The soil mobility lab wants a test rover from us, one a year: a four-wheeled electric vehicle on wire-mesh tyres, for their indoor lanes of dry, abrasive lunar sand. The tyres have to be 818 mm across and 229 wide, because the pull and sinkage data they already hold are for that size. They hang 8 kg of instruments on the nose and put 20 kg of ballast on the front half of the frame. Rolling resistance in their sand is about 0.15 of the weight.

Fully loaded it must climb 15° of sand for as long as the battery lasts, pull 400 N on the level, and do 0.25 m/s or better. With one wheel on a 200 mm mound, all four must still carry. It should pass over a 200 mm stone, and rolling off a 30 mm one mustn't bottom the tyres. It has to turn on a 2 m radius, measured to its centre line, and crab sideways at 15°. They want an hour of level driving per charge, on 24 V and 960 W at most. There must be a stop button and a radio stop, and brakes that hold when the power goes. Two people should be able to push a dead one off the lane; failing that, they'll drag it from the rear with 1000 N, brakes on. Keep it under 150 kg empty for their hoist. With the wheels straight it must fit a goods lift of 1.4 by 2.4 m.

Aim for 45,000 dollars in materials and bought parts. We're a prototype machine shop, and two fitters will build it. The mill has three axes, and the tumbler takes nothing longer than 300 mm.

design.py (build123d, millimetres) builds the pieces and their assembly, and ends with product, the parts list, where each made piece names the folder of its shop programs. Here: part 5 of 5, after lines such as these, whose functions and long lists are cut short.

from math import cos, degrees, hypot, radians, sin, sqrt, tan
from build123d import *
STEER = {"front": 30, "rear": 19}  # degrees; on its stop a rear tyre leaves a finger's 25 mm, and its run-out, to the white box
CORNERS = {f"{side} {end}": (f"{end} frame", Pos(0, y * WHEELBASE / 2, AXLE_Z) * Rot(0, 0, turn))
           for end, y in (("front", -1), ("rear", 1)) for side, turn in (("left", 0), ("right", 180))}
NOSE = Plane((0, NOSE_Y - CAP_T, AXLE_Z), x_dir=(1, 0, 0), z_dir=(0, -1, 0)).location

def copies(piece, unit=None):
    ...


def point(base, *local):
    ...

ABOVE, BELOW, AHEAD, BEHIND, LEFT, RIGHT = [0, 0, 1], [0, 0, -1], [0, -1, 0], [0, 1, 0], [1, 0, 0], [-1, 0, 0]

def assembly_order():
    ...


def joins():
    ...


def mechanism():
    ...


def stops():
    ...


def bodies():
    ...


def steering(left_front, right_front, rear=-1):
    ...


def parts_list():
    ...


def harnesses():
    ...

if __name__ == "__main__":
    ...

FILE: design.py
    product = {
        "name": "Planetary rover test vehicle on wire-mesh tyres",
        "yearly": 1,
        "pieces": parts_list(),
        "bodies": bodies(),
        "joins": joins(),
        **mechanism(),
        "stops": stops(),
        "rolls": {"along": AHEAD, "wheels": [[f"{name} wheel", *copies("Lap rivet", name), *copies("Left tread", name), *copies("Right tread", name)]
                                             for name in CORNERS]},
        "tools": [{"on": "Nose cap-1", "at": point(NOSE), "payload_kg": 8}],  # instruments; the ballast hangs on the front spine's sides
        "carries": [{"on": ["Front spine-1"], "newtons": 200}],
        "tolerances": {"together": [["Lower arm", f"{end} steering stop"] for end in ("Front", "Rear")]},  # the dowel holes are reamed through both
        "harnesses": harnesses(),
        "order": assembly_order(),
        "show": [{"move": {"roll": 600}, "seconds": 2},
                 {"move": {**steering(STEER["rear"], 14), "roll": 900}, "seconds": 1.5},
                 {"move": {**steering(-STEER["rear"], -STEER["rear"], rear=1), "roll": 1300}, "seconds": 2},
                 {"move": {**steering(0, 0), "roll": 1600}, "seconds": 1}],
        # The watts are the breaker's limit; the hour is run at about 170 W, on level soil.
        "spec": {"grams": 115000, "size": [1220, 2070, 895], "volts": 24, "watts": 960, "run_hours": 1,
                 "loads": [{"on": "Tow eye-1", "newtons": 1000, "way": BEHIND}]},  # enough to drag it, loaded, with all brakes on
    }
